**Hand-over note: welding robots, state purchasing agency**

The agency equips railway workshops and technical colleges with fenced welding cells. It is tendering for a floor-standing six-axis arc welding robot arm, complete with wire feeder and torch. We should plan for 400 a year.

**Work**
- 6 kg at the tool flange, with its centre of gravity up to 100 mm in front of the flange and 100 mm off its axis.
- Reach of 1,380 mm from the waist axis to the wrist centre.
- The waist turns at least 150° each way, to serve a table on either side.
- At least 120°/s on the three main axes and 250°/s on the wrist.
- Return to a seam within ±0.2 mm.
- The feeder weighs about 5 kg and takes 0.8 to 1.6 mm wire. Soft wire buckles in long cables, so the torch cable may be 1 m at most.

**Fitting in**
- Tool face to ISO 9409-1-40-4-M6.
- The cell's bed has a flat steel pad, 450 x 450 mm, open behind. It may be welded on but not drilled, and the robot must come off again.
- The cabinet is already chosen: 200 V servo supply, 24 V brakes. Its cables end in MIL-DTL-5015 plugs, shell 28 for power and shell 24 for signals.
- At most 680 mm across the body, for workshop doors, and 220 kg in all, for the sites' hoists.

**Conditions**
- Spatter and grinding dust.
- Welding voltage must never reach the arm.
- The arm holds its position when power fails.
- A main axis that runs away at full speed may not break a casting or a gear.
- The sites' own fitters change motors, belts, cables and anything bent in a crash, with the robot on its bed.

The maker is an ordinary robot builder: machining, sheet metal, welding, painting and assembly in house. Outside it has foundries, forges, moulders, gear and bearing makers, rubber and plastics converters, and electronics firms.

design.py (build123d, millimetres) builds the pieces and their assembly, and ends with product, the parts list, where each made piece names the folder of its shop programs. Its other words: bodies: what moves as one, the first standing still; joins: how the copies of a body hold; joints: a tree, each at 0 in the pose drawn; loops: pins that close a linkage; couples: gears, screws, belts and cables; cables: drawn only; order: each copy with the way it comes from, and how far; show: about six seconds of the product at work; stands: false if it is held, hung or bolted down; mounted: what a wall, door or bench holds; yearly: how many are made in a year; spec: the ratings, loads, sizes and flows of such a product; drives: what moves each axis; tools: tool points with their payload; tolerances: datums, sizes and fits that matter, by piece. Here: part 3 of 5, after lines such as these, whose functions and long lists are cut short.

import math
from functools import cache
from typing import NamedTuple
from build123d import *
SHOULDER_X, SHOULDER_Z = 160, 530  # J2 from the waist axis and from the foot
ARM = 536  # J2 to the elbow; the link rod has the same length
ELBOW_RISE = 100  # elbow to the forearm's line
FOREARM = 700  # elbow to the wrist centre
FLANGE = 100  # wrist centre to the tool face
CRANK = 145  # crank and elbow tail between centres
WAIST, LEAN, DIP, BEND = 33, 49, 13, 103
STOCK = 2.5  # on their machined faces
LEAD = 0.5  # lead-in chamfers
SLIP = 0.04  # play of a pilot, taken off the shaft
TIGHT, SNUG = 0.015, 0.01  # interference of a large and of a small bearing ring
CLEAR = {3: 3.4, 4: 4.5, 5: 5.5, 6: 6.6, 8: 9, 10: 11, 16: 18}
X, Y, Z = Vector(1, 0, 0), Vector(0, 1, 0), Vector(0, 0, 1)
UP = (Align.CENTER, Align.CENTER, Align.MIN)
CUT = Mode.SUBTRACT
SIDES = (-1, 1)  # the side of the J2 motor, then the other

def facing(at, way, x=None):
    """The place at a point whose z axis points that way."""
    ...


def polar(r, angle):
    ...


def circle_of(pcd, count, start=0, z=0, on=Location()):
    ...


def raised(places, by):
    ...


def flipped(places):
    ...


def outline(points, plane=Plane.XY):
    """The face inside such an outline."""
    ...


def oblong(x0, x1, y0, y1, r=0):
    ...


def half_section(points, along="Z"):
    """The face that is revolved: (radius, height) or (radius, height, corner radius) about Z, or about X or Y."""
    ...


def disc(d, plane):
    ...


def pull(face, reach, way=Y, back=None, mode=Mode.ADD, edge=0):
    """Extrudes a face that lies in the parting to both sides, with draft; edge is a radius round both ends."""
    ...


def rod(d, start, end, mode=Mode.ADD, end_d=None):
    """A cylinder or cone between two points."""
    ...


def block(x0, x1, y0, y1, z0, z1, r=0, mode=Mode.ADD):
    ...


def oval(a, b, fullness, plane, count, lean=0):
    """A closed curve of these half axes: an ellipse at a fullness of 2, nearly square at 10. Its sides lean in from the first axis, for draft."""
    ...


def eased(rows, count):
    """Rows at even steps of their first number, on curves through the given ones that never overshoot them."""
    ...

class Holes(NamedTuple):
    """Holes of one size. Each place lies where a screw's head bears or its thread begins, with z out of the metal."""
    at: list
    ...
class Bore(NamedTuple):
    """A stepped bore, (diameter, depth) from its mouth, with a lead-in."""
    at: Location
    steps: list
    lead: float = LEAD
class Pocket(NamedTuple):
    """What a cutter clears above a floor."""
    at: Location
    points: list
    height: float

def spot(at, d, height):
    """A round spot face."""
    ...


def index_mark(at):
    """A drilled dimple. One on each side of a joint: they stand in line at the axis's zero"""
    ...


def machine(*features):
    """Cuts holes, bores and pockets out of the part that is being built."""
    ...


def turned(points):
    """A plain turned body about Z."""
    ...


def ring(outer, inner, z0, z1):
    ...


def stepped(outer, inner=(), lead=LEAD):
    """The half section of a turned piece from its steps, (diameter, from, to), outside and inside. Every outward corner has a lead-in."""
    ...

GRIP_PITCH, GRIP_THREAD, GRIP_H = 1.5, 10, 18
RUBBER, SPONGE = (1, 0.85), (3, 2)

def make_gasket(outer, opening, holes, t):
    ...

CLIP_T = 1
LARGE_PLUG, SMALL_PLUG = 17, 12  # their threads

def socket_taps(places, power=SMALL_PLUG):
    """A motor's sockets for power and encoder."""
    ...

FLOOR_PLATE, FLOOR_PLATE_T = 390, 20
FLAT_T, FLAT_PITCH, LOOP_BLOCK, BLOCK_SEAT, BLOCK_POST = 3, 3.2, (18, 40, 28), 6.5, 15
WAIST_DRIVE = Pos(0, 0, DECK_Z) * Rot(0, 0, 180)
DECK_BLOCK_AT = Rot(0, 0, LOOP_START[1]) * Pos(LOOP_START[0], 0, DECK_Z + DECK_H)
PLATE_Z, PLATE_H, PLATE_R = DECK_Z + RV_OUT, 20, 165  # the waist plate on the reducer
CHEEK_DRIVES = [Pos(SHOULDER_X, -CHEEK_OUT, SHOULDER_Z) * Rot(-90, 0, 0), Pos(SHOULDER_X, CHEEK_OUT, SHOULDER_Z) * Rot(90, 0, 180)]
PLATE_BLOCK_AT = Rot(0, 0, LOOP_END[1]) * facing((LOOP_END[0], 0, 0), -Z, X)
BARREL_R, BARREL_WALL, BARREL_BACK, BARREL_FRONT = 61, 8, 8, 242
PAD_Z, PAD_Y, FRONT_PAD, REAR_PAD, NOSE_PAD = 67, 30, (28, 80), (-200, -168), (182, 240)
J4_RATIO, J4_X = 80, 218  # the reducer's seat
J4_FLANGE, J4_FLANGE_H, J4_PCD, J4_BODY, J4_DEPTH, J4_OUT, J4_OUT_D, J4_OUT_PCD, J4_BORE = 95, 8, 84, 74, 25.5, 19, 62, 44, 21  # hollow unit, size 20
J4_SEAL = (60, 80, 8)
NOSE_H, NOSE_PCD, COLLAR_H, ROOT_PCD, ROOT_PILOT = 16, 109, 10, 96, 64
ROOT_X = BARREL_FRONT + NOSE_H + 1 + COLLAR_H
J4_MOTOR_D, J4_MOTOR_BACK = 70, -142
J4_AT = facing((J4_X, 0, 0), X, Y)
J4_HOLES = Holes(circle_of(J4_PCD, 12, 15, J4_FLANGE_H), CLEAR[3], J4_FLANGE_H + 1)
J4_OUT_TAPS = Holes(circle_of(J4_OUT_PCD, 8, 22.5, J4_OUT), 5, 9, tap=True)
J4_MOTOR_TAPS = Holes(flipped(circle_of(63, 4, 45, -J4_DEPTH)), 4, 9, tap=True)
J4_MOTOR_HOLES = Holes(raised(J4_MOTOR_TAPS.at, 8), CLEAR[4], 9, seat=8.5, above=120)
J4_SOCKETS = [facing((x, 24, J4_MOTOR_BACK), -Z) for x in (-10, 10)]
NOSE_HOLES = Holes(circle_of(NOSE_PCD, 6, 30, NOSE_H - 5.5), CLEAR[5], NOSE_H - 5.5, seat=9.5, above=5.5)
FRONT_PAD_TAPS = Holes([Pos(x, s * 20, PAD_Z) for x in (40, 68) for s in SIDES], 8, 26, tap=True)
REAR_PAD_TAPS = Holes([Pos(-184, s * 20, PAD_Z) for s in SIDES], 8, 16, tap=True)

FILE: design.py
def make_roll_reducer_case():
    with BuildPart() as case:
        body, r = (J4_BODY - SLIP) / 2, J4_OUT_D / 2 + 0.05
        revolve(half_section([(14.05, -J4_DEPTH), (body - 0.8, -J4_DEPTH), (body, 0.8 - J4_DEPTH), (body, 0), (J4_FLANGE / 2, 0), (J4_FLANGE / 2, J4_FLANGE_H), (body, J4_FLANGE_H), (body, J4_OUT - 1), (r, J4_OUT - 1),
                              (r, 13), (r + 3, 10), (r, 7), (r, 2), (26, 2), (26, -15), (14.05, -15)]), Axis.Z)  # with the track of its crossed rollers
        machine(J4_HOLES, J4_MOTOR_TAPS)
    return case.part


def make_roll_reducer_output():
    with BuildPart() as output:
        r = J4_OUT_D / 2
        revolve(half_section([(13.05, 2.3), (24.8, 2.3), (24.8, -14), (25.5, -14), (25.5, 2.3), (r, 2.3), (r, 7), (r + 3, 10), (r, 13), (r, J4_OUT), (16, J4_OUT), (16, J4_OUT - 3), (13.05, J4_OUT - 3)]), Axis.Z)  # with the flexspline
        machine(J4_OUT_TAPS)
    return output.part

def make_roll_reducer_input():
    with BuildPart() as shaft:
        revolve(half_section([(J4_BORE / 2, -36), (14, -36), (14, -14.9), (16, -14.9), (16, -13), (24.5, -13), (24.5, -6), (16, -6), (16, 2.2), (13, 2.2), (13, J4_OUT - 4), (J4_BORE / 2, J4_OUT - 4)]), Axis.Z)  # with the wave generator
        block(-2.5, 2.5, 13, 15.5, -36, -27)  # key
    return shaft.part


def make_roll_motor_frame():
    with BuildPart() as frame:
        r = J4_MOTOR_D / 2
        revolve(half_section([(19.05, -J4_DEPTH), (r + 1, -J4_DEPTH), (r + 1, -J4_DEPTH - 8), (r, -J4_DEPTH - 8), (r, -100), (13.05, -100), (13.05, -94), (26, -94), (26, -40), (19.05, -40)]), Axis.Z)
        machine(J4_MOTOR_HOLES)
    return frame.part


def make_roll_motor_rotor():
    with BuildPart() as rotor:
        revolve(half_section([(14, -26), (19, -26), (19, -40.1), (21, -40.1), (21, -43), (16.5, -43), (16.5, -93.9), (13, -93.9), (13, -108), (22, -108), (22, -111), (13, -111), (13, -138), (J4_BORE / 2, -138), (J4_BORE / 2, -36), (14, -36)]), Axis.Z)
        block(-2.5, 2.5, 13, 15.8, -36, -26, mode=CUT)
    return rotor.part


def make_roll_motor_brake():
    with BuildPart() as brake:
        revolve(half_section([(13.5, -100), (J4_MOTOR_D / 2, -100), (J4_MOTOR_D / 2, -122), (13.5, -122), (13.5, -111.3), (23, -111.3), (23, -107.7), (13.5, -107.7)]), Axis.Z)
        machine(J4_MOTOR_HOLES)
    return brake.part


def make_roll_motor_encoder():
    with BuildPart() as encoder:
        revolve(half_section([(13.05, -122), (J4_MOTOR_D / 2, -122), (J4_MOTOR_D / 2, J4_MOTOR_BACK, 2), (9.5, J4_MOTOR_BACK), (9.5, -139), (13.05, -139)]), Axis.Z)
        machine(J4_MOTOR_HOLES, *socket_taps(J4_SOCKETS))
    return encoder.part


def make_roll_motor_tube():
    """Keeps the harness off the turning shafts."""
    return turned(stepped([(23, J4_MOTOR_BACK - 3, J4_MOTOR_BACK), (19, J4_MOTOR_BACK, J4_OUT - 4)], [(16, J4_MOTOR_BACK - 3, J4_OUT - 4)]))


NOSE_LIP, NOSE_PLAY = 2, 0.15  # the seal is pressed in from behind, against the lip; the pilot centres nothing else
NOSE_SEAL_Z = NOSE_H - NOSE_LIP - J4_SEAL[2]
NOSE_SECTION = stepped([(J4_FLANGE + 1 - NOSE_PLAY, -5, 0), (2 * BARREL_R, 0, NOSE_H)], [(J4_SEAL[1] + 2, -5, NOSE_SEAL_Z - 1), (J4_SEAL[1], NOSE_SEAL_Z - 1, NOSE_H - NOSE_LIP), (J4_SEAL[0] + 4, NOSE_H - NOSE_LIP, NOSE_H)], 0.4)
COLLAR_Z = ROOT_X - COLLAR_H - J4_X - J4_OUT
ROLL_SHAFT_SECTION = stepped([(32 - SLIP, -2.5, 0), (J4_SEAL[0], 0, COLLAR_Z), (2 * BARREL_R - 1, COLLAR_Z, COLLAR_Z + COLLAR_H), (ROOT_PILOT - SLIP, COLLAR_Z + COLLAR_H, COLLAR_Z + COLLAR_H + 3)],
                             [(25, -2.5, 13), (55, 13, COLLAR_Z + COLLAR_H + 3)])
ROLL_SHAFT_HOLES = Holes(circle_of(J4_OUT_PCD, 8, 22.5, 13), CLEAR[5], 13)
ROLL_SHAFT_TAPS = Holes(circle_of(ROOT_PCD, 6, 0, COLLAR_Z + COLLAR_H), 8, COLLAR_H, tap=True)
ROLL_SHAFT_PIN = Holes([Pos(0, ROOT_PCD / 2, COLLAR_Z + COLLAR_H)], 6, 7, blind=True, ream=True)  # clocks the forearm
NOSE_MARK, COLLAR_MARK = index_mark(facing((-BARREL_R, 0, NOSE_H - 4), -X)), index_mark(facing((0.5 - BARREL_R, 0, COLLAR_Z + 4), -X))


def make_nose_ring():
    with BuildPart() as nose:
        revolve(half_section(NOSE_SECTION), Axis.Z)
        machine(NOSE_HOLES, NOSE_MARK)
    return nose.part


def make_roll_shaft():
    with BuildPart() as shaft:
        revolve(half_section(ROLL_SHAFT_SECTION), Axis.Z)
        machine(ROLL_SHAFT_HOLES, ROLL_SHAFT_TAPS, ROLL_SHAFT_PIN, COLLAR_MARK)
    return shaft.part


# ---------------------------------------------------------------- forearm, in the elbow housing's coordinates
SIDE_Y, NOSE_R, ROOT_GRIP = 52, 49, 16
# x, half width, half height and fullness of the casting
FOREARM_ROWS = [(ROOT_X - 8, 60.5, 60.5, 2), (ROOT_X + 10, 60.5, 60.5, 2), (316, 57, 56, 2.8), (360, 55.5, 52.5, 7), (410, 55.5, 51, 10), (620, 55.5, 47.5, 14), (FOREARM, 55.5, 47.5, 14)]
BAY, BAY_Z, BAY_R = (340, 591), 40, (26, 12)  # the room of the wrist motors, and its corners; the covers' gaskets bear on 3 mm or more all round it
ROOT_GRIP_SIZE, ROOT_GRIP_AT = (25, 30), facing((318, 0, 0), -X, Y)  # in a web across the root: the wrist's leads turn with the forearm from here on
WRIST_LEAD_D, WRIST_LEAD_SPREAD = 5, 3
ROOT_WAYS = [(u * WRIST_LEAD_SPREAD, v * WRIST_LEAD_SPREAD, WRIST_LEAD_D) for u in SIDES for v in SIDES]
BAY_VAULT, VAULT_Y = [(346, 47), (410, 45.5), (585, 42.5)], 41  # between the side openings the core follows the outside, 5.5 under it
CROTCH_X, TINE_Y, BOSS_Y = 597, 46, (29, 22)  # the fork; its bosses reach further in
TINE_RIB, BELT_FLOOR_Y = (42, 21), 47.5  # a rib inside each tine backs the belt's channel
COVER_TIP, COVER_R, COVER_H, COVER_RIM, COVER_CROWN = 323, 43, 16, 4, 24
COVER_SCREW_X, COVER_SCREW_Z, COVER_END_SCREW = (359, 483, 607), 34, (43.5, 46)
BELT_PITCH, PULLEY_TEETH, BELT_W = 3, 24, 9
BELT_SPANS = (159, 279)  # J6 on the near side, J5 on the far one
PLATE_Y, MOTOR_PLATE_T, PULLEY_Y, SHAFT_END_Y, UNIT_Y = 39, 6, 43, 61.5, 36
WRIST_MOTOR_FLANGE, WRIST_MOTOR_PILOT, WRIST_MOTOR_PCD, WRIST_MOTOR_BACK, WRIST_SHAFT = 60, 50, 70, -80, 8
J5_RATIO, J5_FLANGE, J5_PCD, J5_BODY, J5_OUT, J5_OUT_D, J5_OUT_PCD = 80, 76, 69, 62, 18, 46, 28
J6_RATIO, J6_X, J6_FLANGE, J6_PCD, J6_BODY, J6_DEPTH, J6_OUT, J6_OUT_D, J6_OUT_PCD = 50, 78, 86, 76, 64, 22, 9, 66, 58
J6_SEAT = 63  # where its case bears on the wrist body
WRIST_R, WRIST_NECK_X = 48, 51
WRIST_BEARING, SHAFT_BEARING, TRUNNION_PILOT, TRUNNION_PCD = (30, 42, 7), (8, 22, 7), 44, 56
BEVEL_TEETH, BEVEL_FACE, BEVEL_BACK, BEVEL_HUB = 20, 4.5, 19, 15  # module 1

ROOT_AT = facing((ROOT_X, 0, 0), -X, Y)
ROOT_BORE = Bore(ROOT_AT, [(ROOT_PILOT, 4)])
ROOT_HOLES = Holes(circle_of(ROOT_PCD, 6, 0, on=facing((ROOT_X + ROOT_GRIP, 0, 0), X, Y)), CLEAR[8], ROOT_GRIP)
ROOT_PIN = Holes([facing((ROOT_X, 0, ROOT_PCD / 2), -X)], 6, 8, blind=True, ream=True)
ROOT_GRIP_FACE_D = 42
ROOT_GRIP_TAP, ROOT_GRIP_SEAT = Holes([ROOT_GRIP_AT], ROOT_GRIP_SIZE[0], GRIP_THREAD + 0.5, tap=True, fine=GRIP_PITCH), spot(ROOT_GRIP_AT, ROOT_GRIP_FACE_D, STOCK + 1)
# Each of the root's screws lies in a pocket that opens straight outward, and is brought to 30 N m from there with an offset driver
POCKET_OUTLINES = [[(ROOT_X + ROOT_GRIP, -10.5, 4.2), (end, -10.5, 10.4), (end, 10.5, 10.4), (ROOT_X + ROOT_GRIP, 10.5, 4.2)] for end in (COVER_TIP, COVER_TIP + 9)]
ROOT_POCKETS = [Pocket(Rot(60 * k, 0, 0) * facing((0, 39, 0), Y, X), POCKET_OUTLINES[k % 3 > 0], 26) for k in range(6)]
SIDE_AT = [facing((0, s * SIDE_Y, 0), s * Y, X) for s in SIDES]
SIDE_SEATS = [Pocket(at, oblong(COVER_TIP - 1, FOREARM + 120, -62, 62, 60), 9) for at in SIDE_AT]
SIDE_SCREWS = [(x, s * COVER_SCREW_Z) for x in COVER_SCREW_X for s in SIDES] + [(FOREARM + polar(*COVER_END_SCREW)[0], s * polar(*COVER_END_SCREW)[1]) for s in SIDES]
SIDE_COVER_HOLES = Holes([Pos(x, y, COVER_RIM) for x, y in SIDE_SCREWS], CLEAR[4], COVER_RIM, seat=8, above=COVER_H - COVER_RIM)
COVER_DIMPLE = Holes([Pos(352, -20, COVER_H)], 10, 2, blind=True, point=180)
SIDE_TAPS = [Holes([at * Pos(x, y) for x, y in SIDE_SCREWS], 4, 10.5, tap=True, blind=True) for at in SIDE_AT]
MOTOR_AT = [facing((FOREARM - span, s * PLATE_Y, 0), s * Y, X) for s, span in zip(SIDES, BELT_SPANS)]
PLATE_SCREW_X, PLATE_HALF, PLATE_STROKE = 40, 49, (-1, 5)  # the plate slides back to tighten its belt, and forward until the belt lifts over the pulley's flange
PLATE_SCREWS = [Pos(x * PLATE_SCREW_X + sum(PLATE_STROKE) / 2, y * 31) for x in SIDES for y in SIDES]
PLATE_SEATS = [Pocket(at, oblong(PLATE_STROKE[0] - PLATE_HALF - 0.5, PLATE_STROKE[1] + PLATE_HALF + 0.5, -39.5, 39.5, 6.5), SIDE_Y - PLATE_Y + 1) for at in MOTOR_AT]
PLATE_SEAT_TAPS = [Holes([at * p for p in PLATE_SCREWS], 4, 9, tap=True, blind=True) for at in MOTOR_AT]
BELT_CHANNELS = [Pocket(facing((0, s * BELT_FLOOR_Y, 0), s * Y, X), oblong(BAY[1] - 10, FOREARM - 26, -16, 16, 6.5), SIDE_Y - BELT_FLOOR_Y + 1) for s in SIDES]
TINE_MARK = index_mark(Pos(FOREARM, -BOSS_Y[0] - 5, NOSE_R - 0.2))
UNIT_AT = [facing((FOREARM, s * UNIT_Y, 0), -s * Y, X) for s in SIDES]  # the trunnion and the J5 reducer; z points inward
TINE_BORES = [Bore(at * Pos(FOREARM, 0), [(J5_FLANGE + 1, SIDE_Y - UNIT_Y), (d, SIDE_Y - y + 1)]) for at, d, y in zip(SIDE_AT, (TRUNNION_PILOT, J5_BODY), BOSS_Y)]
TRUNNION_HOLES = Holes(flipped(circle_of(TRUNNION_PCD, 6, 30, -6)), CLEAR[4], 6)
J5_HOLES = Holes(flipped(circle_of(J5_PCD, 8, 22.5, -6)), CLEAR[3], 7)
TINE_TAPS = [Holes([UNIT_AT[0] * at for at in raised(TRUNNION_HOLES.at, -6)], 4, UNIT_Y - BOSS_Y[0] + 0.5, tap=True), Holes([UNIT_AT[1] * at for at in raised(J5_HOLES.at, -6)], 3, 9, tap=True, blind=True)]


@cache
def forearm_skin():
    with BuildPart() as forearm:
        add(Solid.make_loft([oval(w, h, n, Plane.YZ.offset(x), 64, 0.003 * (n - 2)) for x, w, h, n in eased(FOREARM_ROWS, 26)]))
        pull(outline(oblong(ROOT_X - STOCK - 1.3, FOREARM + 10, -80, 80)), 70, Z, mode=Mode.INTERSECT)
        end = SIDE_Y + STOCK + 0.5
        with Locations((FOREARM, 0, 0)):
            add(Solid.revolve(half_section([(0, -end - 1), (NOSE_R, -end, 3), (NOSE_R, end, 3), (0, end + 1)], "Y"), 360, Axis.Y))
    return forearm.part


@cache
def forearm_gap():
    with BuildPart() as gap:
        block(CROTCH_X, FOREARM + 80, -TINE_Y, TINE_Y, -62, 62, 14)
        for s, y in zip(SIDES, BOSS_Y):
            extrude(outline(oblong(*sorted((s * TINE_RIB[0], s * 56)), -TINE_RIB[1], TINE_RIB[1], 3), Plane.YZ.offset(CROTCH_X)), FOREARM - CROTCH_X, dir=X, mode=CUT)
            rod(2 * NOSE_R - 0.4, (FOREARM, s * y, 0), (FOREARM, s * 50, 0), CUT)
    return gap.part


@cache
def forearm_room():
    with BuildPart() as room:
        extrude(outline([(BAY[k], s * BAY_Z, BAY_R[k]) for k, s in ((0, -1), (1, -1), (1, 1), (0, 1))], Plane.XZ), SIDE_Y + 6, both=True)
        loft([outline(oblong(-VAULT_Y, VAULT_Y, -z, z, 9), Plane.YZ.offset(x)) for x, z in BAY_VAULT], ruled=True)
        for z in SIDES:
            for x in COVER_SCREW_X[:2]:  # ribs for the covers' screws
                extrude(outline(oblong(x - 6.5, x + 6.5, *sorted((z * (COVER_SCREW_Z - 6.5), z * 60)), 6), Plane.XZ), 70, both=True, mode=CUT)
            for at in MOTOR_AT:  # and for the motor plates
                for x in [(at * p).position.X for p in PLATE_SCREWS[::2]]:
                    extrude(outline(oblong(x - 6, x + 6, *sorted((z * 24.5, z * 60)), 5.5), Plane.XZ.offset(-math.copysign(20, at.position.Y))), PLATE_Y + STOCK - 20, both=True, mode=CUT)
        rod(ROOT_PILOT - 8, X * (ROOT_X - 6), X * (BAY[0] + 4))
        rod(ROOT_PILOT - 2, X * (ROOT_X + ROOT_GRIP), X * (BAY[0] + 4))
        add(ROOT_GRIP_AT * ring(ROOT_PILOT, ROOT_GRIP_SIZE[0] - 2 * STOCK, -GRIP_THREAD, STOCK), mode=CUT)
        for s, bore in zip(SIDES, TINE_BORES):
            rod(bore.steps[1][0] - 2 * STOCK, (FOREARM, 0, 0), (FOREARM, s * (SIDE_Y + 6), 0))
            rod(J5_FLANGE - 2 * STOCK, (FOREARM, s * (UNIT_Y + STOCK), 0), (FOREARM, s * (SIDE_Y + 6), 0))
    return room.part


def make_forearm():
    with BuildPart() as forearm:
        add(forearm_skin())
        add([forearm_gap(), forearm_room()], mode=CUT)
        split(bisect_by=Plane.YZ.offset(ROOT_X))
        machine(*SIDE_SEATS, *PLATE_SEATS, *TINE_BORES, *ROOT_POCKETS, ROOT_GRIP_SEAT, ROOT_GRIP_TAP, ROOT_BORE, ROOT_HOLES, *SIDE_TAPS, *PLATE_SEAT_TAPS, *TINE_TAPS, *BELT_CHANNELS, ROOT_PIN, TINE_MARK)
    return forearm.part


def swept_cover(profile):
    """A half section, drawn along the cover and round its two ends."""
    rear = COVER_TIP + COVER_R
    whole = [(-r, *rest) for r, *rest in profile[::-1] if r] + [p for p in profile if p[0]]
    with BuildPart(mode=Mode.PRIVATE) as body:
        extrude(outline(whole, Plane.YZ.offset(rear)), FOREARM - rear, dir=X)
        for x, start in ((rear, 90), (FOREARM, -90)):
            add(Pos(x, 0) * Rot(0, 0, start) * Solid.revolve(half_section(profile), 180, Axis.Z))
    add(body.part)


@cache
def side_cover_skin():
    with BuildPart() as cover:
        swept_cover([(0, -STOCK), (COVER_R, -STOCK), (COVER_R - 0.4, COVER_RIM + 1.5, 4), (COVER_CROWN + 2, COVER_H, 14), (0, COVER_H)])
        with Locations((FOREARM, 0)):
            add(turned([(0, -STOCK), (NOSE_R, -STOCK), (NOSE_R - 0.3, COVER_RIM + 0.5, 1.5), (0, COVER_RIM + 0.5)]))
    return cover.part


@cache
def side_cover_room(under=STOCK + 1):
    with BuildPart() as room:
        swept_cover([(0, -under), (29.5 - 0.1 * (under - STOCK), -under), (29.5, -STOCK), (28, COVER_H - 8.5, 5), (21, COVER_H - 4, 8), (0, COVER_H - 4)])
    return room.part


def make_side_cover():
    with BuildPart() as cover:
        add(side_cover_skin())
        add(side_cover_room(), mode=CUT)
        split(bisect_by=Plane.XY)
        machine(SIDE_COVER_HOLES, COVER_DIMPLE)
    return cover.part


def side_gasket_outline(r=COVER_R - 0.2, nose=NOSE_R - 0.2):
    start = 180 - math.degrees(math.asin(r / nose))  # where the flanks run into the nose
    rear, arc = COVER_TIP + COVER_R - r, [polar(nose / polar(1, start / 4)[0], k * start / 4) for k in (-3, -1, 1, 3)]
    flank = FOREARM + polar(nose, start)[0]
    return [(rear, r, r - 0.1), (rear, -r, r - 0.1), (flank, -r), *[(FOREARM + x, y, nose - 0.1) for x, y in arc], (flank, r)]


GASKET_OPENING_R = 28.5
SIDE_OPENING = oblong(COVER_TIP + COVER_R - GASKET_OPENING_R, FOREARM + GASKET_OPENING_R, -GASKET_OPENING_R, GASKET_OPENING_R, GASKET_OPENING_R - 0.1)


def make_side_gasket():
    return make_gasket(side_gasket_outline(), SIDE_OPENING, SIDE_COVER_HOLES, RUBBER[0])


SHAFT_FLAT = WRIST_SHAFT / 2 - 0.5  # from the axis; a set screw of each pulley and gear bears on it


def shaft_flat(z0, z1):
    """The flat of a small shaft, toward +x."""
    return Pocket(facing((SHAFT_FLAT, 0, 0), X, Z), oblong(z0, z1, -6, 6, 3), 1)


WRIST_MOTOR_HOLES = Holes(flipped(circle_of(WRIST_MOTOR_PCD, 4, 45, -6)), CLEAR[4], 7)
MOTOR_PLATE_TAPS = Holes(circle_of(WRIST_MOTOR_PCD, 4, 45, MOTOR_PLATE_T), 4, MOTOR_PLATE_T, tap=True)
MOTOR_PLATE_OUTLINE = oblong(-PLATE_HALF, PLATE_HALF, -38, 38, 6)
MOTOR_PLATE_SLOTS = [oblong(p.position.X - PLATE_STROKE[1] - 2.25, p.position.X - PLATE_STROKE[0] + 2.25, p.position.Y - 2.25, p.position.Y + 2.25, 2.25) for p in PLATE_SCREWS]
WRIST_SOCKETS = [facing((-30, y, -62), -X) for y in (-10, 10)]


def make_motor_plate():
    with BuildPart() as plate:
        extrude(outline(MOTOR_PLATE_OUTLINE), MOTOR_PLATE_T)
        rod(WRIST_MOTOR_PILOT + 0.3, Z * 0, Z * MOTOR_PLATE_T, CUT)
        machine(*[Pocket(Location(), slot, MOTOR_PLATE_T) for slot in MOTOR_PLATE_SLOTS], MOTOR_PLATE_TAPS)
    return plate.part


def make_wrist_motor_frame():
    with BuildPart() as frame:
        half = WRIST_MOTOR_FLANGE / 2
        block(-half, half, -half, half, -6, 0, 4)
        revolve(half_section([(0, 2.5), (WRIST_MOTOR_PILOT / 2, 2.5), (WRIST_MOTOR_PILOT / 2, -3), (half - 0.5, -3), (half - 0.5, -40), (0, -40)]), Axis.Z)
        rod(52, Z * -8, Z * -35, CUT)
        rod(WRIST_SHAFT + 0.1, Z * -41, Z * 3, CUT)
        machine(WRIST_MOTOR_HOLES)
    return frame.part


def make_wrist_motor_rotor():
    r, end = WRIST_SHAFT / 2, SHAFT_END_Y - PLATE_Y
    with BuildPart() as rotor:
        revolve(half_section([(0, -74), (r, -74), (r, -46), (18, -46), (18, -44), (r, -44), (r, -34.9), (6, -34.9), (6, -31), (14, -31), (14, -12), (6, -12), (6, -8.1), (r, -8.1), (r, end - 0.5), (r - 0.5, end), (0, end)]), Axis.Z)
        machine(shaft_flat(4, 28))
    return rotor.part


def make_wrist_motor_brake():
    return turned([(4.5, -40), (29.5, -40), (29.5, -53), (4.5, -53), (4.5, -46.3), (19, -46.3), (19, -43.7), (4.5, -43.7)])


def make_wrist_motor_encoder():
    with BuildPart() as encoder:
        revolve(half_section([(4.05, -53), (29.5, -53), (29.5, WRIST_MOTOR_BACK, 3), (0, WRIST_MOTOR_BACK), (0, -75), (4.05, -75)]), Axis.Z)
        block(-30, -15, -19, 19, -71, -53, 1)
        machine(*socket_taps(WRIST_SOCKETS))
    return encoder.part


PULLEY_HUB, PULLEY_HUB_H, PULLEY_FLANGE, PULLEY_FLANGE_T, PULLEY_FACE = 16, 6, 26, 1.2, 10.3  # HTD 3M
PULLEY_R = PULLEY_TEETH * BELT_PITCH / 2 / math.pi
BELT_Z = PULLEY_HUB_H + PULLEY_FLANGE_T + PULLEY_FACE / 2
BELT_LAND, BELT_BACK = 0.38, 0.8
PULLEY_TAPS = Holes([facing(way * PULLEY_HUB / 2 + Z * PULLEY_HUB_H / 2, way) for way in (X, Y)], 4, 5, tap=True)


def make_pulley():
    with BuildPart() as pulley:
        r, f, top = PULLEY_R - BELT_LAND, PULLEY_FLANGE / 2, PULLEY_HUB_H + PULLEY_FLANGE_T + PULLEY_FACE
        revolve(half_section([(WRIST_SHAFT / 2, 0), (PULLEY_HUB / 2, 0), (PULLEY_HUB / 2, PULLEY_HUB_H), (f, PULLEY_HUB_H), (f, top - PULLEY_FACE), (r, top - PULLEY_FACE), (r, top), (f, top), (f, top + PULLEY_FLANGE_T), (WRIST_SHAFT / 2, top + PULLEY_FLANGE_T)]), Axis.Z)
        groove = Solid.extrude(outline([(r + 0.3, 1.15), (r - 1.28, 0.6), (r - 1.28, -0.6), (r + 0.3, -1.15)], Plane.XY.offset(top - PULLEY_FACE)), Z * PULLEY_FACE)
        with PolarLocations(0, PULLEY_TEETH, 180 / PULLEY_TEETH):
            add(groove, mode=CUT)
        machine(PULLEY_TAPS)
    return pulley.part


def belt_teeth(span):
    return PULLEY_TEETH + 2 * span // BELT_PITCH


def make_belt(span):
    """Toothed belt round two equal pulleys, at the origin and at x = span."""
    def point(s, h):
        wrap, r = math.pi * PULLEY_R, PULLEY_R + h
        if s < span:
            return s, r
        if s < span + wrap:
            return span + r * math.sin((s - span) / PULLEY_R), r * math.cos((s - span) / PULLEY_R)
        x, y = point(s - span - wrap, h)
        return span - x, -y

    tooth = [(-0.95, 0), (-0.45, 1.1), (0.45, 1.1), (0.95, 0)]
    inside = [point((k + 0.5) * BELT_PITCH + u, -BELT_LAND - depth) for k in range(belt_teeth(span)) for u, depth in tooth]
    r = PULLEY_R + BELT_BACK
    with BuildPart() as belt:
        extrude(Face(outline(oblong(-r, span + r, -r, r, r)).outer_wire(), [Wire.make_polygon(inside)]), BELT_W / 2, dir=Z, both=True)
    return belt.part


# ---------------------------------------------------------------- wrist
# The wrist body's x axis is J6, and its y axis J5.
WRIST_Y = (1.5 - BOSS_Y[0], UNIT_Y - J5_OUT + 2)
WRIST_BORES = [Bore(facing((0, WRIST_Y[0], 0), -Y), [(WRIST_BEARING[1] + SNUG, 8), (38, 12 - WRIST_Y[0])]),  # both bearings float in their seats: the reducers locate
               Bore(facing((0, WRIST_Y[1], 0), Y), [(J5_OUT_D, 2)]),
               Bore(facing((J6_SEAT, 0, 0), X), [(J6_BODY, J6_SEAT - J6_X + J6_DEPTH + 0.5), (SHAFT_BEARING[1] + SNUG, J6_SEAT - 14)])]
J5_OUT_TAPS = Holes([Pos(*polar(J5_OUT_PCD / 2, a), J5_OUT) for a in range(72, 300, 54)], 5, 9, tap=True)
J5_OUT_PIN = Holes([Pos(J5_OUT_PCD / 2, 0, J5_OUT)], 6, 10, blind=True, ream=True)  # clocks the wrist, and takes the peak torque with the screws
WRIST_DOWEL = (5.98, 0, 16)  # 6 h8: it slides in by hand and is set with anaerobic retaining compound, so that no pressing force passes the reducer's rollers
WRIST_HOLES = Holes([facing((0, UNIT_Y, 0), -Y, X) * at for at in raised(J5_OUT_TAPS.at, 6)], CLEAR[5], 6)
WRIST_PIN = Holes([facing((J5_OUT_PCD / 2, UNIT_Y - J5_OUT, 0), Y)], 6, 6.5, ream=True, above=0.5)
WRIST_GREASE_TAPS = Holes([Rot(0, a, 0) * facing((WRIST_R + 0.35, -8, 0), X) for a in (130, 230)], 6, 8, tap=True, blind=True)  # fill and vent of the mitre gears' room
WRIST_GREASE_WAYS = Holes(WRIST_GREASE_TAPS.at, 3, 30)
WRIST_MARK = index_mark(Pos(0, WRIST_Y[0] + 5, WRIST_R))
J6_AT = facing((J6_X, 0, 0), X, Y)
J6_HOLES = Holes(circle_of(J6_PCD, 8, 22.5, 8), CLEAR[4], J6_X - J6_SEAT + 8)
WRIST_TAPS = Holes([J6_AT * at for at in raised(J6_HOLES.at, -J6_HOLES.depth)], 4, 8.2, tap=True, blind=True, runout=2)  # the flange keeps a wall under the drill
J6_OUT_TAPS = Holes(circle_of(J6_OUT_PCD, 6, 0, J6_OUT), 4, 6.5, tap=True)
TOOL_AT = J6_AT * Pos(0, 0, J6_OUT)
TOOL_H, TOOL_RIM = FLANGE - J6_X - J6_OUT, 6
TOOL_SECTION = stepped([(20 - SLIP, -2.5, 0), (68, 0, TOOL_H - TOOL_RIM), (50 - SLIP, TOOL_H - TOOL_RIM, TOOL_H)], [(0, -2.5, TOOL_H - 6), (25, TOOL_H - 6, TOOL_H)])  # ISO 9409-1-40-4-M6
TOOL_HOLES = Holes(circle_of(J6_OUT_PCD, 6, 0, 2.8), CLEAR[4], 2.8, seat=7.5, above=4.2)
TOOL_TAPS = Holes(circle_of(40, 4, 45, TOOL_H), 6, TOOL_H, tap=True)
TOOL_PIN = Holes([Pos(0, 20, TOOL_H)], 6, 7, blind=True, ream=True)
TOOL_MARK, CASE_MARK = index_mark(facing((0, 34, 3.5), Y)), index_mark(Pos(0, J6_PCD / 2, 8))
TRUNNION_SECTION = stepped([(66, -6, 0), (TRUNNION_PILOT - SLIP, 0, 7), (34, 7, 9), (WRIST_BEARING[0] + TIGHT, 9, 16)], [(SHAFT_BEARING[1] - SNUG, -6, 1), (19, 1, 9), (SHAFT_BEARING[1] - SNUG, 9, 16)], 0.3)
CROSS_SHAFT = (7, SHAFT_END_Y)  # its ends, from the wrist centre
CROSS_SHAFT_SECTION = stepped([(WRIST_SHAFT - SNUG, *CROSS_SHAFT)], lead=0.4)
CROSS_FLATS = [shaft_flat(BEVEL_BACK - 8, BEVEL_BACK), shaft_flat(PULLEY_Y, PULLEY_Y + 8)]
BEVEL_TAP = Holes([facing((BEVEL_HUB / 2, 0, BEVEL_BACK - 3.5), X)], 3, 4.5, tap=True)


@cache
def wrist_casting():
    with BuildPart() as wrist:
        rod(J6_FLANGE, X * (WRIST_NECK_X - 2), X * (J6_SEAT + 6))
        pull(outline(oblong(WRIST_NECK_X, J6_SEAT + STOCK + 1, -60, 60), Plane.XZ), 50, mode=Mode.INTERSECT)
        pull(disc(2 * WRIST_R + 1, Plane.XZ), WRIST_Y[1] + STOCK, back=STOCK - WRIST_Y[0])
        pull(outline(oblong(0, WRIST_NECK_X + 6, -35, 35), Plane.XZ), WRIST_Y[1] - 1, back=-WRIST_Y[0] - 3)
    return wrist.part


def make_wrist_body():
    with BuildPart() as wrist:
        add(wrist_casting())
        split(bisect_by=Plane.YZ.offset(J6_SEAT), keep=Keep.BOTTOM)
        machine(*[spot(bore.at, 2 * WRIST_R + 3, 4) for bore in WRIST_BORES[:2]], *WRIST_BORES, WRIST_HOLES, WRIST_TAPS, WRIST_PIN, WRIST_GREASE_TAPS, WRIST_MARK)
        machine(WRIST_GREASE_WAYS)
    return wrist.part


def make_bend_reducer_case():
    with BuildPart() as case:
        body, r = (J5_BODY - SLIP) / 2, J5_OUT_D / 2 + 0.03
        revolve(half_section([(4.05, -6), (J5_FLANGE / 2, -6), (J5_FLANGE / 2, 0), (body, 0), (body, 13.5), (body - 0.5, 14), (r, 14), (r, 12.5), (r + 3, 9.5), (r, 6.5), (r, -3), (4.05, -3)]), Axis.Z)
        machine(J5_HOLES)
    return case.part


def make_bend_reducer_output():
    with BuildPart() as output:
        r = (J5_OUT_D - SLIP) / 2
        revolve(half_section([(0, 5), (r - 1, 5), (r - 1, -2.5), (r, -2.5), (r, 6.5), (r + 3, 9.5), (r, 12.5), (r, J5_OUT - 0.5), (r - 0.5, J5_OUT), (0, J5_OUT)]), Axis.Z)
        machine(J5_OUT_TAPS, J5_OUT_PIN)
    return output.part


def make_bend_reducer_input():
    r, end = WRIST_SHAFT / 2, UNIT_Y - SHAFT_END_Y
    with BuildPart() as shaft:
        revolve(half_section([(0, end), (r, end), (r, -2.9), (6, -2.9), (6, -2), (21.7, -2), (21.7, 3), (6, 3), (6, 4.9), (0, 4.9)]), Axis.Z)
        machine(shaft_flat(end - 4, UNIT_Y - PULLEY_Y))
    return shaft.part


def make_twist_reducer_case():
    with BuildPart() as case:
        body, r = (J6_BODY - SLIP) / 2, J6_OUT_D / 2 + 0.05
        revolve(half_section([(4.05, -J6_DEPTH), (body - 0.5, -J6_DEPTH), (body, 0.5 - J6_DEPTH), (body, J6_SEAT - J6_X), (J6_FLANGE / 2, J6_SEAT - J6_X), (J6_FLANGE / 2, 8), (r, 8), (r, 2), (25.05, 2), (25.05, -1), (28.05, -4), (25.05, -7), (25.05, -18), (4.05, -18)]), Axis.Z)
        machine(J6_HOLES, CASE_MARK)
    return case.part


def make_twist_reducer_output():
    with BuildPart() as output:
        r = J6_OUT_D / 2
        revolve(half_section([(0, -8), (22, -8), (22, -17), (23, -17), (23, -8), (25, -8), (25, -7), (28, -4), (25, -1), (25, 2.3), (r, 2.3), (r, J6_OUT), (10, J6_OUT), (10, J6_OUT - 3), (0, J6_OUT - 3)]), Axis.Z)
        machine(J6_OUT_TAPS)
    return output.part


def make_twist_reducer_input():
    r, end = WRIST_SHAFT / 2 - 0.01, CROSS_SHAFT[0] - J6_X  # its bearing slides on by hand and is set with retaining compound, so that no pressing force passes the wave generator
    with BuildPart() as shaft:
        revolve(half_section([(0, end), (r, end), (r, -17.9), (6, -17.9), (6, -16.5), (21.7, -16.5), (21.7, -11), (6, -11), (6, -8.1), (0, -8.1)]), Axis.Z)
        machine(shaft_flat(end - 4, BEVEL_BACK - J6_X))
    return shaft.part


def make_tool_flange():
    with BuildPart() as flange:
        revolve(half_section(TOOL_SECTION), Axis.Z)
        machine(TOOL_HOLES, TOOL_TAPS, TOOL_PIN, TOOL_MARK)
    return flange.part


def make_trunnion():
    with BuildPart() as trunnion:
        revolve(half_section(TRUNNION_SECTION), Axis.Z)
        machine(TRUNNION_HOLES)
    return trunnion.part


def make_cross_shaft():
    with BuildPart() as shaft:
        revolve(half_section(CROSS_SHAFT_SECTION), Axis.Z)
        machine(*CROSS_FLATS)
    return shaft.part


def make_mitre_gear():
    """The cones' apex lies at the origin, and the hub toward +z."""
    r, q = BEVEL_TEETH / 2, math.sqrt(0.5)
    toe = 1 - BEVEL_FACE * q / r
    flank = [(-1.4, 0.86), (-0.5, 0.84), (0, 0.72), (0.5, 0.54), (1, 0.3)]  # height above the pitch cone, and half thickness
    heel = [Vector(r + h * q, s * w, r - h * q) for s in SIDES for h, w in flank[::-s]]
    with BuildPart() as gear:
        root = (r - 1.25 * q, r + 1.25 * q)
        revolve(half_section([(WRIST_SHAFT / 2, root[1] * toe + 0.3), (root[0] * toe - 0.3, root[1] * toe + 0.3), (root[0] * toe, root[1] * toe), root, (BEVEL_HUB / 2, root[0] + root[1] - BEVEL_HUB / 2), (BEVEL_HUB / 2, BEVEL_BACK), (WRIST_SHAFT / 2, BEVEL_BACK)]), Axis.Z)
        tooth = Solid.make_loft([Wire.make_polygon([p * k for p in heel]) for k in (toe + 0.005, 0.995)], True)
        with PolarLocations(0, BEVEL_TEETH):
            add(tooth)
        machine(BEVEL_TAP)
    return gear.part


# ---------------------------------------------------------------- torch, in the wrist body's coordinates
BRACKET_W, BRACKET_LEG = 44, (68, 86)
SPIGOT_D, SPIGOT_X = 25 - SLIP, FLANGE - 4  # centres it in the tool flange, ISO 9409-1-40-4-M6
BRACKET_OUTLINE = [(SPIGOT_X - STOCK, -28), (128, -28, 4), (128, 24, 9), (168, BRACKET_LEG[0] - STOCK, 9), (231, BRACKET_LEG[0] - STOCK, 3), (231, BRACKET_LEG[1] + STOCK), (128, BRACKET_LEG[1] + STOCK), (110, 70, 5), (108, 38, 9), (FLANGE, 29), (SPIGOT_X - STOCK, 28)]
TORCH_Z, TORCH_KNEE, TORCH_ANGLE, TORCH_BEND_R, NECK_D, NOZZLE = 129, 359, 45, 70, 17, 72
TORCH_TIP = Vector(TORCH_KNEE + TORCH_Z, 0, 0)  # on the J6 axis
SENSOR_X, SENSOR_W, SENSOR_TOP = (182, 238), 52, 160
TORCH_CABLE_D, TORCH_CABLE_BEND = 23, 82
HANDLE_X, BOOT_X = -18, 76  # the handle's tapered tail is a thin rubber boot that bends with the cable, which is clamped at its root
SLEEVE_X, SLEEVE_D = (SENSOR_X[0] - 4, SENSOR_X[1] + 22), 22

BRACKET_HOLES = Holes([TOOL_AT * at for at in raised(TOOL_TAPS.at, 21)], CLEAR[6], 21, seat=11, above=8)
BRACKET_PIN = Holes(flipped([TOOL_AT * at for at in TOOL_PIN.at]), 6, 8, blind=True, ream=True)
LEG_HOLES = Holes([facing((x, 0, BRACKET_LEG[0]), -Z) for x in (194, 218)], CLEAR[6], BRACKET_LEG[1] - BRACKET_LEG[0], seat=12, above=STOCK + 0.5)
SENSOR_TAPS = Holes(raised(LEG_HOLES.at, -LEG_HOLES.depth), 6, 14, tap=True)
LEG_PINS = Holes([Pos(x, y, BRACKET_LEG[1]) for x, y in ((188, 13), (224, -13))], 6, 8, blind=True, ream=True)  # a round dowel and a diamond pin locate the torch


@cache
def bracket_casting():
    with BuildPart() as bracket:
        pull(outline(BRACKET_OUTLINE, Plane.XZ), BRACKET_W / 2)
        fillet([e for f in bracket.faces().filter_by(Plane.XZ) for e in f.edges()], 2)
    return bracket.part


def make_torch_bracket():
    with BuildPart() as bracket:
        add(bracket_casting())
        block(FLANGE, 3 * FLANGE, -FLANGE, FLANGE, -FLANGE, BRACKET_LEG[1], mode=Mode.INTERSECT)
        revolve(half_section([(0, SPIGOT_X), (SPIGOT_D / 2 - LEAD, SPIGOT_X), (SPIGOT_D / 2, SPIGOT_X + LEAD), (SPIGOT_D / 2, FLANGE), (0, FLANGE)], "X"), Axis.X)
        machine(BRACKET_HOLES, BRACKET_PIN, LEG_HOLES, LEG_PINS)
    return bracket.part


def along_torch(points):
    add(Pos(0, 0, TORCH_Z) * Solid.revolve(half_section(points, "X"), 360, Axis.X))


def make_shock_sensor():
    with BuildPart() as sensor:
        a, b = SENSOR_X
        extrude(outline(oblong(a, b, -SENSOR_W / 2, SENSOR_W / 2, 12), Plane.XY.offset(BRACKET_LEG[1])), 12)
        extrude(outline(oblong(a + 3, b - 3, -24, 24, 14), Plane.XY.offset(BRACKET_LEG[1] + 12)), SENSOR_TOP - BRACKET_LEG[1] - 18)
        extrude(outline(oblong(a + 1, b - 1, -25, 25, 8), Plane.XY.offset(SENSOR_TOP - 6)), 6)
        along_torch([(0, SLEEVE_X[0]), (19, SLEEVE_X[0]), (19, b - 8), (22.5, b - 8), (22.5, b + 6, 3), (16, b + 9), (16, b + 16), (13.5, SLEEVE_X[1] - 3), (0, SLEEVE_X[1] - 3)])
        rod(SLEEVE_D, (SLEEVE_X[0], 0, TORCH_Z), (SLEEVE_X[1], 0, TORCH_Z), CUT)
        for s in SIDES:
            rod(20, (210, s * 20, 118), (210, s * 29, 118))  # pivots
            rod(10, (210, s * 29, 118), (210, s * 34, 118))
            rod(8, (b - 4, s * 19, 146), (b + 12, s * 19, 146))  # spring screws
            rod(8, (b - 4, s * 19, 110), (b + 12, s * 19, 110))
        rod(9, (a + 4, 0, 153), (a - 12, 0, 153))  # socket of its lead
        machine(SENSOR_TAPS, LEG_PINS._replace(at=flipped(LEG_PINS.at)))
    return sensor.part


def make_torch_insulator():
    """Keeps the live neck off the sensor, and so off the robot."""
    with BuildPart() as sleeve:
        (start, end), r = SLEEVE_X, SLEEVE_D / 2
        along_torch([(NECK_D / 2, start), (r, start), (r, end - 3), (13, end - 3), (12, end), (NECK_D / 2, end)])
    return sleeve.part


def make_torch_handle():
    with BuildPart() as handle:
        end, bore = SLEEVE_X[0], TORCH_CABLE_D / 2 + 0.5
        along_torch([(0, BOOT_X), (bore, BOOT_X), (bore, HANDLE_X), (13, HANDLE_X), (15, BOOT_X), (21, 86, 4), (21, 128), (19.5, 129), (21, 130), (20, end - 12, 5), (13, end - 8), (13, end), (0, end)])
    return handle.part


def make_torch_holder():
    with BuildPart() as holder:
        start = SLEEVE_X[1]
        along_torch([(0, start), (12, start), (18, start + 6, 3), (18, 320, 4), (0, 320)])
        block(start + 10, 316, -13, 13, TORCH_Z - 21, TORCH_Z, 3)
        for x in (278, 302):
            rod(9, (x, -20, TORCH_Z - 8), (x, 20, TORCH_Z - 8))  # clamp screws
        rod(NECK_D, (start, 0, TORCH_Z), (320, 0, TORCH_Z), CUT)
    return holder.part


NOZZLE_WAY = Vector(polar(1, TORCH_ANGLE)[0], 0, -polar(1, TORCH_ANGLE)[1])
NOZZLE_AT = facing(TORCH_TIP - NOZZLE_WAY * NOZZLE, NOZZLE_WAY)


def make_torch_neck():
    with BuildPart() as neck:
        with BuildLine() as line:
            FilletPolyline((SLEEVE_X[0], 0, TORCH_Z), (TORCH_KNEE, 0, TORCH_Z), NOZZLE_AT.position, radius=TORCH_BEND_R)
        with BuildSketch(Plane.YZ.offset(SLEEVE_X[0])), Locations((0, TORCH_Z)):
            Circle(NECK_D / 2)
        sweep(path=line.wire())
    return neck.part


def make_torch_nozzle():
    """Gas nozzle with the contact tip inside it."""
    return turned([(0, 0), (9.5, 0), (9.5, 14), (8.6, 15), (8.6, 52), (7, NOZZLE), (5.8, NOZZLE), (7, 50), (7, 26), (3, 26), (3, NOZZLE - 6), (1.5, NOZZLE - 1), (0, NOZZLE - 1)])

# ---------------------------------------------------------------- wire feeder and its stand, in the elbow housing's coordinates
STAND_T, STAND_X, STAND_Y = 5, (-204, 112), 34
RISER_T, RISER_X, RISER_L, RISER_Y, RISER_TOE, RISER_H, RISER_SCREWS = 3, -55, 146, 30, 2, 69, (45, 59)
TRAY_T, TRAY_X, TRAY_Z, TRAY_DROP = 3, (-182, 70), 161, (34, 56)
# The feeder is at the welding voltage. It stands on a plate of laminate, and its screws pass the tray in shoulder bushes
INSULATOR_T, INSULATOR_X, INSULATOR_Y, BUSH, BUSH_FLANGE, WASHER_T = 5, (-176, 64), 34, (10, 7), (16, 3), 1.6
FEEDER_Z = TRAY_Z + INSULATOR_T
SHELF_POST, SHELF_T, SHELF_X, SHELF_Y, TAB_X, TAB_Y, TAB_H = 27, 3, (30, 120), 32, 86, 18, 58  # the bracket of the sensor's socket, before the tray
CABLE_CLIP = (15, 15, 5)
BEND_R = 3
FEEDER_X, WIRE_Z, WIRE_Y, INLET = (-176, 44), 258, -18, 150
FEEDER_MOTOR_AT, GEAR_CASE_T = facing((-262, 12, 238), Y), 26
KNOB_AT, KNOB_THREAD = Pos(6, -22, 312), 20

STAND_Z = PAD_Z + STAND_T
STAND_HOLES = Holes(raised(FRONT_PAD_TAPS.at + REAR_PAD_TAPS.at, STAND_T), CLEAR[8], STAND_T + 1)
RISER_AT = [Pos(RISER_X, 0, STAND_Z) * Rot(0, 0, a) for a in (0, 180)]
RISER_HOLES = Holes([Pos(x, 11, RISER_T) for x in (-55, 55)], CLEAR[5], RISER_T + 1)
STAND_TAPS = Holes([riser * at for riser in RISER_AT for at in raised(RISER_HOLES.at, -RISER_T)], 5, STAND_T, tap=True)
RISER_TOP_HOLES = Holes([facing((s * RISER_SCREWS[0], RISER_Y, RISER_SCREWS[1]), Y) for s in SIDES], CLEAR[5], RISER_T + 0.5)
TRAY_HOLES = Holes([riser * at for riser in RISER_AT for at in raised(RISER_TOP_HOLES.at, TRAY_T)], CLEAR[5], TRAY_T + 1)
FEEDER_HOLES = Holes([facing((x, s * 14, TRAY_Z - TRAY_T), -Z) for x in (-150, 24) for s in SIDES], BUSH[0] + 0.2, TRAY_T + 1)
INSULATOR_HOLES = FEEDER_HOLES._replace(at=raised(FEEDER_HOLES.at, -TRAY_T), depth=INSULATOR_T)
FEEDER_TAPS = Holes(raised(INSULATOR_HOLES.at, -INSULATOR_T), 6, 14, tap=True)
FEEDER_CLIP_TAP = Holes([facing((-22, -32, FEEDER_Z + 24), -Y, -Z)], CABLE_CLIP[2], 10, tap=True)
SHELF_Z = STAND_Z + SHELF_POST
SHELF_HOLES = Holes(raised(FRONT_PAD_TAPS.at, SHELF_Z + SHELF_T - PAD_Z), CLEAR[8], SHELF_T + 1)
SENSOR_SOCKET_HOLE = Holes([facing((TAB_X, 0, SHELF_Z + 42), X)], 16.2, SHELF_T + 1)
SENSOR_SOCKET_TAP = Holes([Pos(0, 0, 12)], SMALL_PLUG, 8, tap=True, fine=1)
GEAR_CASE_HOLES = Holes([facing((-110, 12 + GEAR_CASE_T, z), Y) for z in (215, 261)], CLEAR[6], GEAR_CASE_T)
GEAR_CASE_TAPS = Holes(raised(GEAR_CASE_HOLES.at, -GEAR_CASE_T), 6, 16, tap=True)
TRAY_GROMMETS = Holes([facing((36, s * (RISER_Y + TRAY_T), TRAY_Z - 29), s * Y) for s in SIDES], 32, TRAY_T + 1)
STAND_OUTLINE = oblong(*STAND_X, -STAND_Y, STAND_Y, 6)


def make_feeder_plate():
    with BuildPart() as plate:
        extrude(outline(STAND_OUTLINE, Plane.XY.offset(PAD_Z)), STAND_T)
        machine(STAND_HOLES, STAND_TAPS)
    return plate.part


def make_feeder_riser():
    with BuildPart() as riser:
        inner = RISER_Y - RISER_T
        extrude(outline([(RISER_TOE, 0), (RISER_Y, 0, BEND_R + RISER_T), (RISER_Y, RISER_H), (inner, RISER_H), (inner, RISER_T, BEND_R), (RISER_TOE, RISER_T)], Plane.YZ), RISER_L / 2, both=True)
        machine(RISER_HOLES, RISER_TOP_HOLES)
    return riser.part


def make_feeder_tray():
    with BuildPart() as tray:
        half = [(RISER_Y + TRAY_T, TRAY_Z, BEND_R + TRAY_T), (RISER_Y + TRAY_T, TRAY_Z - TRAY_DROP[1]), (RISER_Y, TRAY_Z - TRAY_DROP[1]), (RISER_Y, TRAY_Z - TRAY_T, BEND_R)]
        extrude(outline([*half, *[(-y, *rest) for y, *rest in half[::-1]]], Plane.YZ.offset(TRAY_X[0])), TRAY_X[1] - TRAY_X[0], dir=X)
        extrude(outline([(TRAY_X[0], TRAY_Z), (TRAY_X[0], TRAY_Z - TRAY_DROP[0]), (TRAY_X[1], TRAY_Z - TRAY_DROP[1]), (TRAY_X[1], TRAY_Z)], Plane.XZ), 50, both=True, mode=Mode.INTERSECT)
        machine(TRAY_HOLES, FEEDER_HOLES, TRAY_GROMMETS)
    return tray.part


def make_feeder_insulator():
    with BuildPart() as plate:
        block(*INSULATOR_X, -INSULATOR_Y, INSULATOR_Y, TRAY_Z, FEEDER_Z)
        machine(INSULATOR_HOLES)
    return plate.part


def make_shoulder_bush():
    (d, length), (flange, t) = BUSH, BUSH_FLANGE
    return turned([(3.1, -length), (d / 2, -length), (d / 2, 0), (flange / 2, 0), (flange / 2, t), (3.1, t)])


SHELF_SLIT = TAB_X - BEND_R - SHELF_T - 3  # where the two cuts beside the tab begin


def make_socket_bracket():
    with BuildPart() as bracket:
        block(*SHELF_X, -SHELF_Y, SHELF_Y, SHELF_Z, SHELF_Z + SHELF_T)
        block(SHELF_SLIT, SHELF_X[1], -TAB_Y - SHELF_T, TAB_Y + SHELF_T, SHELF_Z, SHELF_Z + SHELF_T, mode=CUT)
        inner, top = TAB_X - SHELF_T, SHELF_Z + TAB_H
        extrude(outline([(SHELF_SLIT, SHELF_Z), (TAB_X, SHELF_Z, BEND_R + SHELF_T), (TAB_X, top), (inner, top), (inner, SHELF_Z + SHELF_T, BEND_R), (SHELF_SLIT, SHELF_Z + SHELF_T)], Plane.XZ), TAB_Y, both=True)
        machine(SHELF_HOLES, SENSOR_SOCKET_HOLE)
    return bracket.part


def make_sensor_socket():
    """Bulkhead socket with an M16 x 1.5 stem."""
    with BuildPart() as socket:
        with BuildSketch():
            RegularPolygon(9.5, 6, major_radius=False)
        extrude(amount=4)
        rod(16, Z * -10, Z * 12)
        machine(SENSOR_SOCKET_TAP)
    return socket.part


def make_socket_nut():
    with BuildPart() as nut:
        with BuildSketch():
            RegularPolygon(9.5, 6, major_radius=False)
            Circle(8, mode=CUT)
        extrude(amount=4)
    return nut.part


def make_feeder_body():
    with BuildPart() as body:
        a, b = FEEDER_X
        block(a + 6, b, -30, 30, FEEDER_Z, FEEDER_Z + 14, 4)
        extrude(outline([(a, FEEDER_Z + 8, 26), (b - 22, FEEDER_Z + 8, 8), (b - 22, 296, 8), (a, 288, 30)], Plane.XZ.offset(-12)), 44, dir=-Y)
        extrude(outline(oblong(a + 16, b - 34, FEEDER_Z + 29, 274, 10), Plane.XZ.offset(32)), 22, dir=Y, mode=CUT)
        block(b - 40, b, -40, -10, FEEDER_Z + 34, 268, mode=CUT)
        rod(3.2, (b, WIRE_Y, WIRE_Z), (a - 2, WIRE_Y, WIRE_Z), CUT)
        machine(FEEDER_TAPS, GEAR_CASE_TAPS, FEEDER_CLIP_TAP)
    return body.part


def make_feeder_motor():
    """Pancake motor with its gearbox, behind the body."""
    with BuildPart() as motor:
        with Locations(FEEDER_MOTOR_AT):
            add(turned([(0, 0), (52, 0), (52, 6), (70, 8, 3), (70, 20), (66, 20), (66, 34, 8), (30, 44), (30, 58, 5), (0, 58)]))
            with Locations((0, 0, 8)), PolarLocations(69, 4, 20):
                Cylinder(7, 12, align=UP)
        extrude(outline(oblong(-250, -80, 200, 276, 30), Plane.XZ.offset(-12)), GEAR_CASE_T, dir=Y)
        machine(GEAR_CASE_HOLES)
    return motor.part


def make_feeder_mechanism():
    """Feed rolls, pressure lever, wire guides and the plate that carries the torch's socket"""
    with BuildPart() as works:
        a, b = FEEDER_X
        block(a + 24, b - 20, -12, -10, FEEDER_Z + 34, 268)
        for x, z, d in ((-118, WIRE_Z - 19, 38), (-134, WIRE_Z + 15, 26), (-34, WIRE_Z - 20, 36)):
            rod(d, (x, -10, z), (x, -30, z))
            rod(12, (x, -30, z), (x, -38, z))
        extrude(outline([(-150, 196, 6), (-62, 196, 6), (-62, 238, 6), (-92, 238), (-100, 214, 8), (-150, 214, 4)], Plane.XZ.offset(10)), 24, dir=-Y)
        extrude(outline([(-88, 256, 8), (-20, 266), (22, 288, 6), (16, 304, 6), (-52, 290, 12)], Plane.XZ.offset(32)), 8, dir=-Y)
        for x, z in ((-141, 205), (-71, 205), (-71, 229)):  # screws of the gears' cover
            rod(8, (x, -34, z), (x, -37, z))
        rod(14, (-68, -10, 265), (-68, -44, 265))
        rod(3, (b - 20, WIRE_Y, WIRE_Z), (a, WIRE_Y, WIRE_Z))
        rod(11, (a, WIRE_Y, WIRE_Z), (a - INLET, WIRE_Y, WIRE_Z))
        rod(20, (a - INLET + 32, WIRE_Y, WIRE_Z), (a - INLET, WIRE_Y, WIRE_Z))
        block(b - 22, b + 8, -32, 12, FEEDER_Z + 14, 280, 3)
        block(b + 8, b + 13, -34, 12, FEEDER_Z, 284, 1)
        block(b + 8, b + 13, -34, -16, 284, 330, 1)
        rod(24, (b + 13, WIRE_Y, WIRE_Z), (b + 30, WIRE_Y, WIRE_Z))
        rod(16, (b + 13, WIRE_Y, WIRE_Z - 30), (b + 28, WIRE_Y, WIRE_Z - 30))  # stud of the welding current
        rod(11, (b + 13, WIRE_Y, FEEDER_Z + 14), (b + 66, WIRE_Y, FEEDER_Z + 14))  # gas union
        rod(8, KNOB_AT.position - Z * 15, KNOB_AT.position + Z * (KNOB_THREAD - 3))  # stud of the pressure knob
        rod(5, (6, -22, 300), (6, -36, 300))
        rod(12, (b + 30, WIRE_Y, WIRE_Z), (b + 16, WIRE_Y, WIRE_Z), CUT)
        add(make_feeder_body(), mode=CUT)
    return works.part


def make_feeder_knob():
    with BuildPart() as knob:
        revolve(half_section([(4, 0), (9, 0), (15, 8), (15, 40, 3), (0, 40), (0, KNOB_THREAD), (4, KNOB_THREAD)]), Axis.Z)
        with Locations((0, 0, 14)), PolarLocations(16, 10):
            Cylinder(2.5, 26, align=UP, mode=CUT)
    return knob.part


TORCH_PLUG_AT, TORCH_PLUG = facing((FEEDER_X[1] + 30, WIRE_Y, WIRE_Z), X, Y), 176


def make_torch_plug():
    with BuildPart() as plug:
        revolve(half_section([(0, -12), (6, -12), (6, 0), (15, 0), (15, 22), (0, 22)]), Axis.Z)
        loft([outline(oblong(-w, w, -h - drop, h, w - 3), Plane.XY.offset(z)) for z, w, h, drop in ((22, 15, 17, 0), (42, 19, 23, 4), (TORCH_PLUG - 24, 19, 23, 4), (TORCH_PLUG, 16, 18, 0))], ruled=True)
        for s in SIDES:  # seam between the two shells, and their screws
            block(*sorted((s * 18.2, s * 20)), -2.5, -1.5, 42, TORCH_PLUG - 24, mode=CUT)
            for z in (62, TORCH_PLUG - 40):
                rod(6, (s * 10, 16, z), (s * 10, 24, z), CUT)
    return plug.part


# ---------------------------------------------------------------- where every copy stands, and the order in which it is put there
FOOT_AT = Pos(0, 0, FLOOR_PLATE_T)  # all the other places count from the foot
BASE_AT = Rot(0, 0, -WAIST)
ARM_AT = Pos(SHOULDER_X, 0, SHOULDER_Z) * Rot(0, -LEAN, 0)
CRANK_AT = Pos(SHOULDER_X, 0, SHOULDER_Z) * Rot(0, DIP, 0)
ROD_AT = Pos((CRANK_AT * Pos(-CRANK, 0, 0)).position) * Rot(0, -LEAN, 0)
ELBOW_AT = Pos((ARM_AT * Pos(0, 0, ARM)).position) * Rot(0, DIP, 0) * Pos(0, 0, ELBOW_RISE)
WRIST_AT = ELBOW_AT * Pos(FOREARM, 0, 0) * Rot(0, BEND, 0)
TAIL_AT = ELBOW_AT * Pos(-CRANK, 0, -ELBOW_RISE)
ROLL_AT = ELBOW_AT * J4_AT
DRIVES = [BASE_AT * WAIST_DRIVE, *CHEEK_DRIVES]
LOOP_BLOCKS_AT = [BASE_AT * DECK_BLOCK_AT, Pos(0, 0, PLATE_Z) * PLATE_BLOCK_AT * Pos(0, 0, BLOCK_POST)]
SENSOR_PLUG_AT = SENSOR_SOCKET_HOLE.at[0] * SENSOR_SOCKET_TAP.at[0]

PLACES, BODIES = {}, {}


def way_of(frame, way=Z):
    return [round(v, 5) for v in (frame * Pos(Vector(way))).position - frame.position]


def point_of(frame, *at):
    return [round(v, 3) for v in (FOOT_AT * frame * Pos(*at)).position]


def copy(piece, body, at):
    PLACES.setdefault(piece, []).append(FOOT_AT * at)
    BODIES.setdefault(body, []).append(f"{piece}-{len(PLACES[piece])}")
    return BODIES[body][-1]


def first(*copies):
    return {"put": list(copies)}


def put(copies, frame, way, travel):
    return {"put": copies if isinstance(copies, list) else [copies], "from": way_of(frame, way), "travel": travel}


def group(name, steps, frame, way, travel):
    return [{"group": name, "steps": steps}, put("@" + name, frame, way, travel)]


def along_axis(piece, body, frame, places, travel=50):
    """Screws, plugs and caps that go in along their own z: one step for those that come the same way."""
    ways = {}
    for at in places:
        ways.setdefault(tuple(round(v, 3) + 0 for v in way_of(frame * at)), []).append(copy(piece, body, frame * at))
    return [{"put": copies, "from": list(way), "travel": travel} for way, copies in ways.items()]


def bearing(name, outer_body, inner_body, at):
    return [copy(name + " outer ring", outer_body, at), copy(name + " inner ring", inner_body, at)]


def motor(name, body, rotor, at):
    return [copy(f"{name} {part}", rotor if part == "rotor" else body, at) for part in ("frame", "stator", "rotor", "brake", "encoder")]


def reducer(name, body, moves, rotor, at, output_at=None, input_at=None):
    return [copy(name + " case", body, at), copy(name + " output", moves, output_at or at), copy(name + " input", rotor, input_at or at)]


def plugs(power, body, frame, sockets):
    return [step for piece, at in zip((power, "Encoder plug"), sockets) for step in along_axis(piece, body, frame, [at], 14)]


def clip(name, body, at):
    return [put(copy(name, body, at), at, Z, 32), *along_axis(name + " screw", body, at, [Pos(0, 0, 2 * CLIP_T)], 20)]


def dowels(piece, body, frame, holes):
    return along_axis(piece, body, frame, raised(holes.at, -holes.depth), 20)


def diamond_pin(body, frame, hole, depth, other):
    """Pressed in with its lands square to the line from the place that centres the joint."""
    x, y, _ = (hole.inverse() * other).position
    return along_axis("Diamond pin", body, frame, [hole * Pos(0, 0, -depth) * Rot(0, 0, math.degrees(math.atan2(y, x)))], 20)
